**Background**

Builders of robot joints and gimbals need a motor that disappears into the joint: a frameless torque motor with an external rotor, supplied without shaft, bearings or housing. The joint's own bearings carry the turning side, and its drive and encoder control the motor. The maker is a small-motor shop that stamps, turns and winds, and buys its magnets. It will build 10,000 a year.

**Goals**

- Give 0.8 N m continuously at 300 rpm from a 24 V three-phase drive, at no more than 2 A rms a phase.
- Turn evenly at low speed, with cogging steps no coarser than 2 degrees.
- Weigh no more than 230 g.
- Cost no more than 80 dollars to make.

**Constraints**

- The fixed hub has a 59 mm seat with a 61.5 mm shoulder. Its flange stands 4.5 mm below the rotor's lower face and has a slot for the leads at 33.5 mm radius.
- The turning carrier has a 90 mm bore, 14 mm deep, for an outside to ISO 286 h8. The web above it is relieved 2 mm deep inside 82 mm diameter.
- The joint holds the two seats concentric within 0.05 mm.
- The motor works in a closed, dry joint in a 40 °C room, without forced cooling.
- A tug on the leads during fitting must not reach an electrical joint.
- The shop allows no winding above 5.6 A/mm² in still air.
- Labour allows at most six hand-made electrical joints a motor.

**Design reasoning**

**Fifteen millimetres for everything**

The hub takes 59 mm and the carrier 90 mm, so 15.5 mm of radius must hold two steel rings, the winding, the air gap and the magnets. The brief asks for 0.8 N m at 300 rpm. I rate the motor at 0.93 N m and 349 rpm, which is 34 W at the shaft, and allow 59 W at the supply. At the 40.5 mm gap radius this torque is a tangential force of 0.93 / 0.0405 = 23 N. That is easy to hold; heat and magnetic saturation set the sizes.

**Many poles keep the rings thin**

Flux from each magnet splits and returns through the steel on both sides, so more poles mean thinner rings. I weigh 24 teeth with 28 poles against 36 teeth with 42.

With 42 poles, a magnet 5 mm wide and at most about 1.2 T in the gap, the outer ring carries up to 1.2 x 2.5 / 1.8 = 1.7 T in a 1.8 mm wall. With 28 poles the magnets would be half as wide again, and the same wall would need to carry 2.5 T, beyond saturation. Thicker rings would take their room from the winding. Cogging decides it too: 24 and 28 give 168 steps a turn, or 2.1 degrees each, while 36 and 42 give 252 steps, or 1.4 degrees.

**Flat magnets on a turned lip**

Curved magnets would follow the gap exactly. A flat block 5 mm wide opens the gap only from 0.30 mm at its middle to about 0.35 mm near its edges, so the curve buys little. The cost aim therefore settles on one bought block, 5 x 2.3 x 11.5 mm, in nickel-plated N52H. Every second one is turned half round to alternate the poles.

The blocks are glued into an S355 steel ring, 90 mm outside and 86.4 mm in the bore. A lip 2.25 mm high sets their height and leaves them 0.25 mm below the upper face. At the glue, rated torque is about 0.5 N a magnet over 57 mm², or 0.01 MPa. The ring is turned from seamless tube, with bore and outside cut in one chucking so that they run true to each other. It is then e-coated, and the h8 limits include the coat. The glue space is 0.05 mm at a magnet's edges and 0.10 mm behind its middle, less the coat.

**The stator's teeth**

The core is 81 mm across and 10 mm high, in 0.2 mm electrical steel. At 10,000 motors a year, about 50 sheets each, a progressive die pays: it stamps one outline and interlocks the stack.

Leakage and the narrow necks keep the flux below what the magnets could give: I estimate 38 microwebers at the peak in each tooth. A 2.2 mm neck, with 0.96 of the stack as steel, then works at 38 / (2.2 x 10 x 0.96) = 1.8 T. The 1.5 mm inner ring takes half the flux, at 1.3 T. The heads are 5.4 mm wide and leave a mouth of about 1.35 mm once they are coated, enough for two 0.45 mm wires abreast. Epoxy powder, 0.1 mm thick, insulates the slots and end faces; bore and pole faces stay bare.

The magnets overhang the stack by 0.75 mm at each end and feed it some extra flux.

**Copper against mass**

Each tooth carries 26 turns, and twelve coils make a phase. An estimated flux linkage of 0.0118 Wb gives 1.5 x 21 x 0.0118 = 0.37 N m for each ampere of amplitude. Rated torque takes about 2.5 A of amplitude, or 1.76 A rms; the brief's 0.8 N m takes 1.53 A rms.

Two 0.40 mm wires in hand would make the coils lighter, but at 0.8 N m they would run at 1.53 / 0.251 = 6.1 A/mm², above the shop's limit. Two of 0.45 mm give 4.8 there and 5.5 at my rating. One wire of equal area would be 0.64 mm thick and harder to lay round a coated neck 2.4 mm wide.

The price is bulk. The coils are 4.6 to 5.4 mm wide and only about 0.66 mm apart at the closest. Wire fills 26 x 2 x 0.159 = 8.3 mm² of about 11.8 mm² a coil side, or 0.70. That is possible only if the wires nest in layers, so a flyer winder must lay them in order.

In copper, the coils would weigh 80 g and the motor about 266 g before coat and varnish, 36 g over the brief's 230. Trimming the copper to exactly 5.6 A/mm² at 0.8 N m would save only about 11 g. The wire is therefore copper-clad aluminium, which at about 0.4 of copper's mass saves 48 g. It pays in heat, as its resistance is about 1.6 times as high.

**Three unbroken windings**

Coils wound separately would need 33 joints between them. Instead, each phase is wound as twelve coils without a break, in pairs of opposite sense. The links lie on the underside. The long ones run inward from 34.9 to 33.3 mm radius, so that the three phases nest. Four soldered joints remain: three leads and the star point.

The sleeved leads are bedded in epoxy on four coils. The last two beds are meant to take a tug before it reaches the solder. The leads then leave along the axis at 33.5 mm radius, through the flange's slot.

**Holding it in the joint**

A press fit would stretch the thin inner ring, so the bore is a slip fit, bonded to the hub. Rated torque puts 0.93 / 0.0295 = 32 N on 1,850 mm² of bond, or 0.02 MPa. The ring is bonded or clamped in the carrier.

**Order of assembly**

1. Stamp, stack and coat the core; test its insulation.
2. Wind the three phases, with the core indexed by the notches in its bore.
3. Solder and sleeve the star point and leads, and bed them in epoxy.
4. Varnish, bake and test the stator.
5. Slide the glued magnets down onto the lip, spaced by a comb; check polarity, cure and remove the comb.
6. Line the gap with shim and lower the rotor over the stator on a guide. The 85 mm lip clears the 81 mm core.

**Check against the brief**

The verdicts are for the motor as drawn.

- **Torque and current:** to be tested. The estimate is 0.8 N m at 1.53 A rms, against 2 A.
- **Speed on 24 V:** to be tested. At 349 rpm the back voltage is 767 x 0.0118 = 9.1 V and resistance adds about 2.5 V, of 13.9 V available a phase.
- **Cogging steps:** met as drawn, at 1.4 degrees; how evenly the motor turns at low speed is to be tested.
- **Mass:** within the limit by the sum, but too closely to call met. Core 84, ring 58, magnets 41, winding 32 and leads 3 add up to about 218 g. The coat adds about 2 g, and enamel, varnish and epoxy at most about 6 g, which makes 226 g of the 230. Those last allowances are estimates, so a finished motor must be weighed.
- **Cost:** not costed. Material, magnets, labour and a share of the die must be added up against the 80 dollars before release. Flat magnets, one stamped outline, tube stock and unbroken windings serve it.
- **Hub and carrier seats:** met in nominal size, at 59 mm, and 90 mm h8 by 14 mm. The slip fit isn't shown: the bore still needs limits, set against those of the hub. The coils start at 31.1 mm radius, outside the hub's shoulder at 30.75 mm.
- **Web above:** met. The coil ends stand 1.25 mm over the ring, in a 2 mm relief.
- **Flange below:** to be tested. The bedded leads should reach about 3.5 mm down, of 4.5 mm.
- **Concentricity:** to be tested. The gap is 0.3 mm, and I estimate 0.1 mm left with every tolerance against it.
- **Heat:** to be tested. A phase has about 1.02 ohms when warm, so the winding loss is 3 x 1.76² x 1.02 = 9.5 W. I estimate 82 °C in the winding, where copper's 5.7 W would give 65 °C. The insulation is class 155 and the magnets are good to 120 °C.
- **Current density:** to be tested with the torque. It is 4.8 A/mm² at the estimated 1.53 A rms and 5.5 at the rated 1.76 A, but would pass the limit above 1.78 A. The shop must also confirm its limit for this wire, which heats about 1.6 times as much as copper at the same current. If it refuses, the winding goes back to copper and the mass is missed, at about 274 g. Then the buyer must be asked for a higher mass limit, as the steel is too near saturation to give up 44 g.
- **Electrical joints:** met, with four.
- **Tug on the leads:** to be tested on the epoxy beds. Epoxy hardly bonds to silicone insulation, and the leads may slide in their sleeve; if they do, a tie or clamp must hold them ahead of the solder.

Some weak spots remain. The wire fill of 0.70 needs a trial winding. There is no temperature sensor, so the drive must limit the current. Until they are mounted, both thin rings must be kept from squeezing, and the loose rotor snaps sideways onto the stator. A transport ring and a fitting guide against both have still to be designed.

design.py (build123d, millimetres) builds the pieces and their assembly, and ends with product, the parts list, where each made piece names the folder of its shop programs. Its other words: bodies: what moves as one, the first standing still; joins: how the copies of a body hold; joints: a tree, each at 0 in the pose drawn; order: each copy with the way it comes from, and how far; show: about six seconds of the product at work; stands: false if it is held, hung or bolted down; mounted: what a wall, door or bench holds; hosted: borne by the machine named in part_of; part_of: the larger machine; in_place: wound, tied or threaded where it sits; yearly: how many are made in a year; spec: the ratings, loads, sizes and flows of such a product; harnesses: wires and cables with their ends, holds and runs, cut to length.

FILE: design.py
"""Frameless outer-rotor torque motor, size 8110: 36 teeth, 42 poles, 24 V, 0.93 N m at 349 rpm."""
from math import cos, radians, sin

from build123d import *

# Rotor yoke
YOKE_D, YOKE_H, YOKE_BORE, CHAMFER = 90, 14, 86.4, 0.3  # outside: ISO 286 h8, for the joint's carrier
LIP_BORE, LIP_H, LIP_R = 85, 2.25, 0.2  # the magnets stand on this lip; a comb spaces them while the epoxy cures

# Magnets: one bought block, magnetised through its thickness; every second one is turned half round
POLES, AIR_GAP = 42, 0.3
MAGNET_GRADE = "N52H"  # 1.43 T, good to 120 C
MAGNET_W, MAGNET_T, MAGNET_CORNER, MAGNET_EDGE = 5, 2.3, 0.4, 0.2
MAGNET_H = 11.5  # the stack is centred on this length

# Stator core: drawn solid, without its sheets and their interlocks
TEETH = 36
CORE_D, CORE_H, CORE_BORE = 81, 10, 59  # bore: as stamped, a slip fit that is bonded onto the joint's hub (shoulder 61.5 at most)
ROOT_D, HEAD_W, HEAD_T, HEAD_R, NOTCH_D = 62, 5.4, 1, 0.3, 1
NECK_W, SHEET, COAT = 2.2, 0.2, 0.1  # tooth neck, lamination and epoxy insulation

# Winding: A a b B C c a A B b c C three times round, in star; 0.37 N m/A
PHASES, PHASE_SHIFT = 3, 4  # teeth from one phase to the next: 120 electrical degrees
RATED_RPM, RATED_NM, AMPS = 349, 0.93, 1.76
TURNS, STRANDS, WIRE = 26, 2, 0.45  # on a tooth, two copper-clad aluminium wires in hand, laid in nested layers; enamel, varnish and sleeves of class 155
COIL_WIDTHS = [4.6, 4.7, 4.8, 4.9, 5, 5.1, 5.2, 5.3, 5.4, 5.4, 5.4, 5.4, 5.4, 5.4, 5.4, 5.4, 5.4, 5.2]
TURN_CROWN = 0.035  # the layers are drawn as the room they fill, with shallow grooves
COIL_BOW, COIL_BEND = 0.3, 0.3  # arch of the first layer over the tooth, and its bend at the tooth's corners
CROSS_RISE, CROSS_SINK = 0.35, 0.15  # the outer layer crosses over at the coil's upper end, and lies flush in the slots
LINK_D, LINK_FROM, LINK_TO = 0.6, 34.9, 33.3  # both wires go on unbroken to the next coil, underneath; drawn as one
COILS = {  # teeth from the start of a phase; sense (1: clockwise, seen from the head); teeth to the next coil; crossing wires (groove, slant)
    "A": ((0, 12, 24), 1, 1, [(5, 18), (8, 12), (12, -6), (15, -3)]),
    "B": ((1, 13, 25), -1, 5, [(2, 3), (7, 19), (9, 17), (13, 4)]),
    "C": ((6, 18, 30), -1, 1, [(4, -5), (7, -12), (11, 6), (14, 10)]),
    "D": ((7, 19), 1, 5, [(3, -4), (6, -8), (10, 14), (12, 16), (15, 5)]),
    "E": ((31,), 1, 0, [(6, 15), (9, 6), (11, 9), (14, -4)]),
}

# Wiring under the stator; places are in teeth from the start of the winding, drops from the middle of the stack
FIRST_TOOTH, EXIT_TOOTH = -3, 14.1  # from a notch to the start, and on to the leads' way out
LEAD_RADIUS, LEAD_DROP, STAR_RADIUS, STAR_DROP = 36, 9.2, 38, 8.3
EXIT_RADIUS, EXIT_DROP = 33.5, 21.3  # the leads leave along the axis, through the fixed hub's flange

ROTOR_ANGLE, STATOR_ANGLE = -89, 152.5  # of the first magnet and the first notch
TOOTH_PITCH = 360 / TEETH
MAGNET_RADIUS = CORE_D / 2 + AIR_GAP + MAGNET_T / 2
MID_Z = LIP_H + MAGNET_H / 2  # middle of magnets and stack
EYE_Y, EYE_Z = NECK_W / 2 + COAT, CORE_H / 2 + COAT
COIL_START, COIL_STOP = ROOT_D / 2 + COAT, CORE_D / 2 - HEAD_T - COAT
TURN_PITCH = (COIL_STOP - COIL_START) / (len(COIL_WIDTHS) - 1)
COIL_DROP = EYE_Z + COIL_BOW + max(COIL_WIDTHS) / 2 - EYE_Y
COIL_TEETH = {kind: [tooth + i * PHASE_SHIFT for i in range(PHASES) for tooth in coil[0]] for kind, coil in COILS.items()}


def polar(radius, tooth, z):
    angle = radians(tooth * TOOTH_PITCH)
    return (radius * cos(angle), radius * sin(angle), z)


def make_rotor_yoke():
    with BuildPart() as yoke:
        with BuildSketch(Plane.XZ) as section:
            Polygon((LIP_BORE / 2, 0), (YOKE_D / 2, 0), (YOKE_D / 2, YOKE_H), (YOKE_BORE / 2, YOKE_H),
                    (YOKE_BORE / 2, LIP_H), (LIP_BORE / 2, LIP_H), align=None)
            bottom, _, top = section.vertices().group_by(Axis.Y)
            chamfer(bottom + top, CHAMFER)
            fillet(section.vertices().sort_by_distance((YOKE_BORE / 2, LIP_H))[0], LIP_R)
        revolve(axis=Axis.Z)
    return yoke.part


def make_magnet():
    with BuildPart() as magnet:
        with BuildSketch():
            RectangleRounded(MAGNET_T, MAGNET_W, MAGNET_CORNER)
        extrude(amount=MAGNET_H / 2, both=True)
        fillet(magnet.faces().filter_by(Axis.Z).edges(), MAGNET_EDGE)
    return magnet.part


def make_stator_core():
    with BuildSketch() as tooth:
        with Locations((CORE_D / 2, 0)):
            Rectangle(HEAD_T * 2, HEAD_W)
            Rectangle((CORE_D - CORE_BORE) / 2, NECK_W, align=(Align.MAX, Align.CENTER))
        Circle(CORE_D / 2, mode=Mode.INTERSECT)
        fillet(tooth.vertices(), HEAD_R)
    with BuildPart() as core:
        with BuildSketch():
            Circle(ROOT_D / 2)
            with PolarLocations(0, TEETH):
                add(tooth.sketch)
            Circle(CORE_BORE / 2, mode=Mode.SUBTRACT)
            with PolarLocations(CORE_BORE / 2, 2):  # index notches for the winding arbor
                Circle(NOTCH_D / 2, mode=Mode.SUBTRACT)
        extrude(amount=CORE_H / 2, both=True)
    return core.part


def wound(section):
    """A section of turns, led round a coated tooth that lies along x."""
    with BuildSketch(Plane.YZ) as eye:
        with BuildLine():
            SagittaArc((-EYE_Y, EYE_Z), (EYE_Y, EYE_Z), COIL_BOW)
            Line((EYE_Y, EYE_Z), (EYE_Y, -EYE_Z))
            SagittaArc((EYE_Y, -EYE_Z), (-EYE_Y, -EYE_Z), COIL_BOW)
            Line((-EYE_Y, -EYE_Z), (-EYE_Y, EYE_Z))
        make_face()
        fillet(eye.vertices(), COIL_BEND)
    with BuildPart() as loop:
        sweep(section, eye.sketch.wire())
    return loop.part


def layers():
    """Three layers and the start of a fourth."""
    grooves = [(COIL_START + i * TURN_PITCH, width / 2) for i, width in enumerate(COIL_WIDTHS)]
    with BuildSketch() as section:
        with BuildLine():
            for a, b in zip(grooves, grooves[1:]):
                SagittaArc(a, b, TURN_CROWN)
            Polyline(grooves[-1], (COIL_STOP, EYE_Y), (COIL_START, EYE_Y), grooves[0])
        make_face()
    return wound(section.face())


def crossing(groove, slant):
    """An outer wire that rides over its neighbours."""
    side = (COIL_WIDTHS[groove] - WIRE) / 2
    across = (side - CROSS_SINK) / cos(radians(slant))
    with BuildSketch() as wire:
        with Locations((0, across)):
            Circle(WIRE / 2)
    return Pos(COIL_START + groove * TURN_PITCH, 0, side + CROSS_RISE - across) * Rot(Z=slant) * wound(wire.face())


def link(reach):
    """The wire from one coil to the next of its phase. The long links run inward, so the three phases nest."""
    places = [(LINK_FROM + (LINK_TO - LINK_FROM) * i / reach, i) for i in range(reach + 1)]
    start, end = [polar(*place, 1.5 * LINK_D - COIL_DROP) for place in (places[0], places[-1])]
    with BuildPart() as wire:
        with BuildLine() as path:
            if reach > 1:
                FilletPolyline(start, *[polar(*place, -COIL_DROP - LINK_D / 2) for place in places], end, radius=LINK_D)
            else:
                Line(start, end)
        with BuildSketch(Plane(start, z_dir=path.line % 0)):
            Circle(LINK_D / 2)
        sweep()
    return wire.part


def make_phase_winding_coil(kind):
    """One tooth's coil, with the link that ends on the next coil."""
    _, sense, reach, crossings = COILS[kind]
    body = layers()
    with BuildPart() as coil:
        add(body)
        if reach:
            add(link(reach))
            add(body, rotation=(0, 0, reach * TOOTH_PITCH), mode=Mode.SUBTRACT)
        for groove, slant in crossings:
            add(crossing(groove, sense * slant), clean=False)
    return coil.part


if __name__ == "__main__":
    yoke, magnet, core = make_rotor_yoke(), make_magnet(), make_stator_core()
    coil = {kind: make_phase_winding_coil(kind) for kind in COILS}
    stator = Pos(Z=MID_Z) * Rot(Z=STATOR_ANGLE)
    rotor = Pos(Z=MID_Z) * Rot(Z=ROTOR_ANGLE)
    teeth = {kind: [stator * Rot(Z=(FIRST_TOOTH + tooth) * TOOTH_PITCH) for tooth in COIL_TEETH[kind]] for kind in COILS}
    assembly = Compound(children=[
        stator * core,  # Stator core-1
        *[place * coil["A"] for place in teeth["A"]],  # Phase winding coil A
        *[place * coil["B"] for place in teeth["B"]],  # Phase winding coil B
        *[place * coil["C"] for place in teeth["C"]],  # Phase winding coil C
        *[place * coil["D"] for place in teeth["D"]],  # Phase winding coil D
        *[place * coil["E"] for place in teeth["E"]],  # Phase winding coil E
        Location() * yoke,  # Rotor yoke-1
        *[rotor * Rot(Z=i * 360 / POLES) * Pos(X=MAGNET_RADIUS) * Rot(Z=i * 180) * magnet for i in range(POLES)],  # Magnet
    ])

COIL_ON = {tooth % TEETH: f"Phase winding coil {kind}-{i + 1}" for kind in COILS for i, tooth in enumerate(COIL_TEETH[kind])}
PHASE_TEETH = sorted(tooth for coil in COILS.values() for tooth in coil[0])
WINDING = [COIL_ON[(tooth + i * PHASE_SHIFT) % TEETH] for i in range(PHASES) for tooth in PHASE_TEETH]  # in the order wound
MAGNETS = [f"Magnet-{i + 1}" for i in range(POLES)]
COLOURS = {"U": "yellow", "V": "red", "W": "black"}


def under(radius, tooth, drop):
    return polar(radius, STATOR_ANGLE / TOOTH_PITCH + FIRST_TOOTH + tooth, MID_Z - drop)


def tangent(tooth, way=1, slope=0):
    return (*under(way, tooth + TEETH / 4, 0)[:2], slope)


def coil_ends(by, radius, tooth, ways):
    """The like ends of the three phases; the first is on this tooth."""
    teeth = [(tooth + i * PHASE_SHIFT) % TEETH for i in range(PHASES)]
    return {net: {"on": COIL_ON[at], "by": by, "at": under(radius, at, COIL_DROP), "out": tangent(at, way, -0.3)}
            for net, at, way in zip(COLOURS, teeth, ways)}


def dab(radius, tooth, drop):
    """Epoxy that beds wires on the coil of this tooth."""
    return {"by": "glue", "on": COIL_ON[tooth % TEETH], "at": under(radius, tooth, drop), "along": tangent(tooth)}


leads = {  # each sleeve covers its soldered joint, and the leads go on 150 past the drawn end to the drive
    "name": "Phase leads", "after": WINDING[-1],
    "ends": {**coil_ends("solder", LEAD_RADIUS, 0, (1, 1, 1)),
             "drive": {"by": "open", "at": under(EXIT_RADIUS, EXIT_TOOTH, EXIT_DROP), "out": (0, 0, 1),
                       "row": tangent(EXIT_TOOTH), "pitch": 2}},
    "holds": {f"g{tooth}": dab(LEAD_RADIUS, tooth, LEAD_DROP) for tooth in (2, 6, 10, 12)},  # the last two take a pull on the leads
    "runs": [{"via": ["U", 11.9, "g2"], "cover": "shrink"}, {"via": ["V", 11.9, "g6"], "cover": "shrink"},
             {"via": ["W", 11.9, "g10"], "cover": "shrink"}, ["g2", 25.2, "g6", 25.2, "g10"],
             {"via": ["g10", 12.6, "g12", 20.8, "drive"], "cover": "shrink"}],
    "wires": [[net, f"{net}.1", f"drive.{i + 1}", f"AWG22 silicone {COLOURS[net]}", AMPS] for i, net in enumerate(COLOURS)],
}
star = {  # the three tails of the winding wire, soldered in a sleeve that is glued down at both ends; each drawn as one AWG22 wire
    "name": "Star point", "after": WINDING[-1],
    "ends": {**coil_ends("lead", STAR_RADIUS, PHASE_TEETH[-1], (1, -1, -1)),
             "star": {"by": "splice", "at": under(STAR_RADIUS, -3, STAR_DROP), "along": tangent(-3)}},
    "holds": {f"s{i + 1}": dab(STAR_RADIUS, tooth, STAR_DROP) for i, tooth in enumerate((-4, -2, 0))},
    "runs": [["U", 7, "s1", 6.7, "star"], ["W", 20.3, "s3", 13.3, "s2", 6.7, "star"], ["V", 7, "s2"]],
    "wires": [["N", f"{net}.1", "star.1", "AWG22 enamelled orange", AMPS] for net in COLOURS],
}

product = {
    "name": "Frameless outer-rotor torque motor 8110",
    "yearly": 10000,
    "part_of": "robot joint",
    "stands": False,
    "mounted": ["Stator core-1"],  # on the joint's hub; sold loose, the rotor clings to one side of the stator
    "pieces": {
        "Stator core": {"folder": "stator_core", "material": "electrical steel NO20", "finish": "#5a6430 epoxy", "inside": "#6b5d52 steel"},
        **{f"Phase winding coil {kind}": {"folder": f"phase_winding_coil_{kind.lower()}", "material": "copper-clad aluminium winding", "finish": "copper"}
           for kind in COILS},
        "Rotor yoke": {"folder": "rotor_yoke", "material": "structural steel S355", "finish": "#2b2c31 paint"},
        "Magnet": {"bought": f"block magnet {MAGNET_H} x {MAGNET_W} x {MAGNET_T} {MAGNET_GRADE}, sliced, ground and tumbled, magnetised through its thickness",
                   "material": "magnet NdFeB", "finish": "nickel", "grams": 0.98},
    },
    "bodies": {"stator": ["Stator core-1", *WINDING], "rotor": ["Rotor yoke-1", *MAGNETS]},
    "joins": [*[[name, "Stator core-1", "glue"] for name in WINDING],  # winding tension and varnish
              *[[name, "Rotor yoke-1", "glue"] for name in MAGNETS]],
    # The rotor runs in the bearings of the robot joint and touches nothing of the stator
    "joints": [{"name": "spin", "type": "hinge", "on": "stator", "moves": "rotor", "at": [0, 0, MID_Z], "axis": [0, 0, 1], "hosted": True}],
    "order": [
        {"put": ["Stator core-1"]},
        *[{"put": [name], "in_place": "wound"} for name in WINDING],  # varnished together, once the leads are on
        {"group": "rotor", "steps": [{"put": ["Rotor yoke-1"]}, {"put": MAGNETS, "from": [0, 0, 1], "travel": 15}]},
        {"put": ["@rotor"], "from": [0, 0, 1], "travel": 20},
    ],
    "harnesses": [leads, star],
    "spec": {"volts": 24, "watts": 59, "grams": 226, "size": [YOKE_D, YOKE_D, round(MID_Z + COIL_DROP + CROSS_RISE, 2)],
             "loads": [{"joint": "spin", "newton_metres": RATED_NM}],
             "mates": [["Stator core-1", f"bonded bore {CORE_BORE}"], ["Rotor yoke-1", f"outside {YOKE_D} h8"]]},
    "show": [{"move": {"spin": 200}, "seconds": 5, "steady": True}, {"move": {"spin": 170}, "seconds": 1.5}],
}
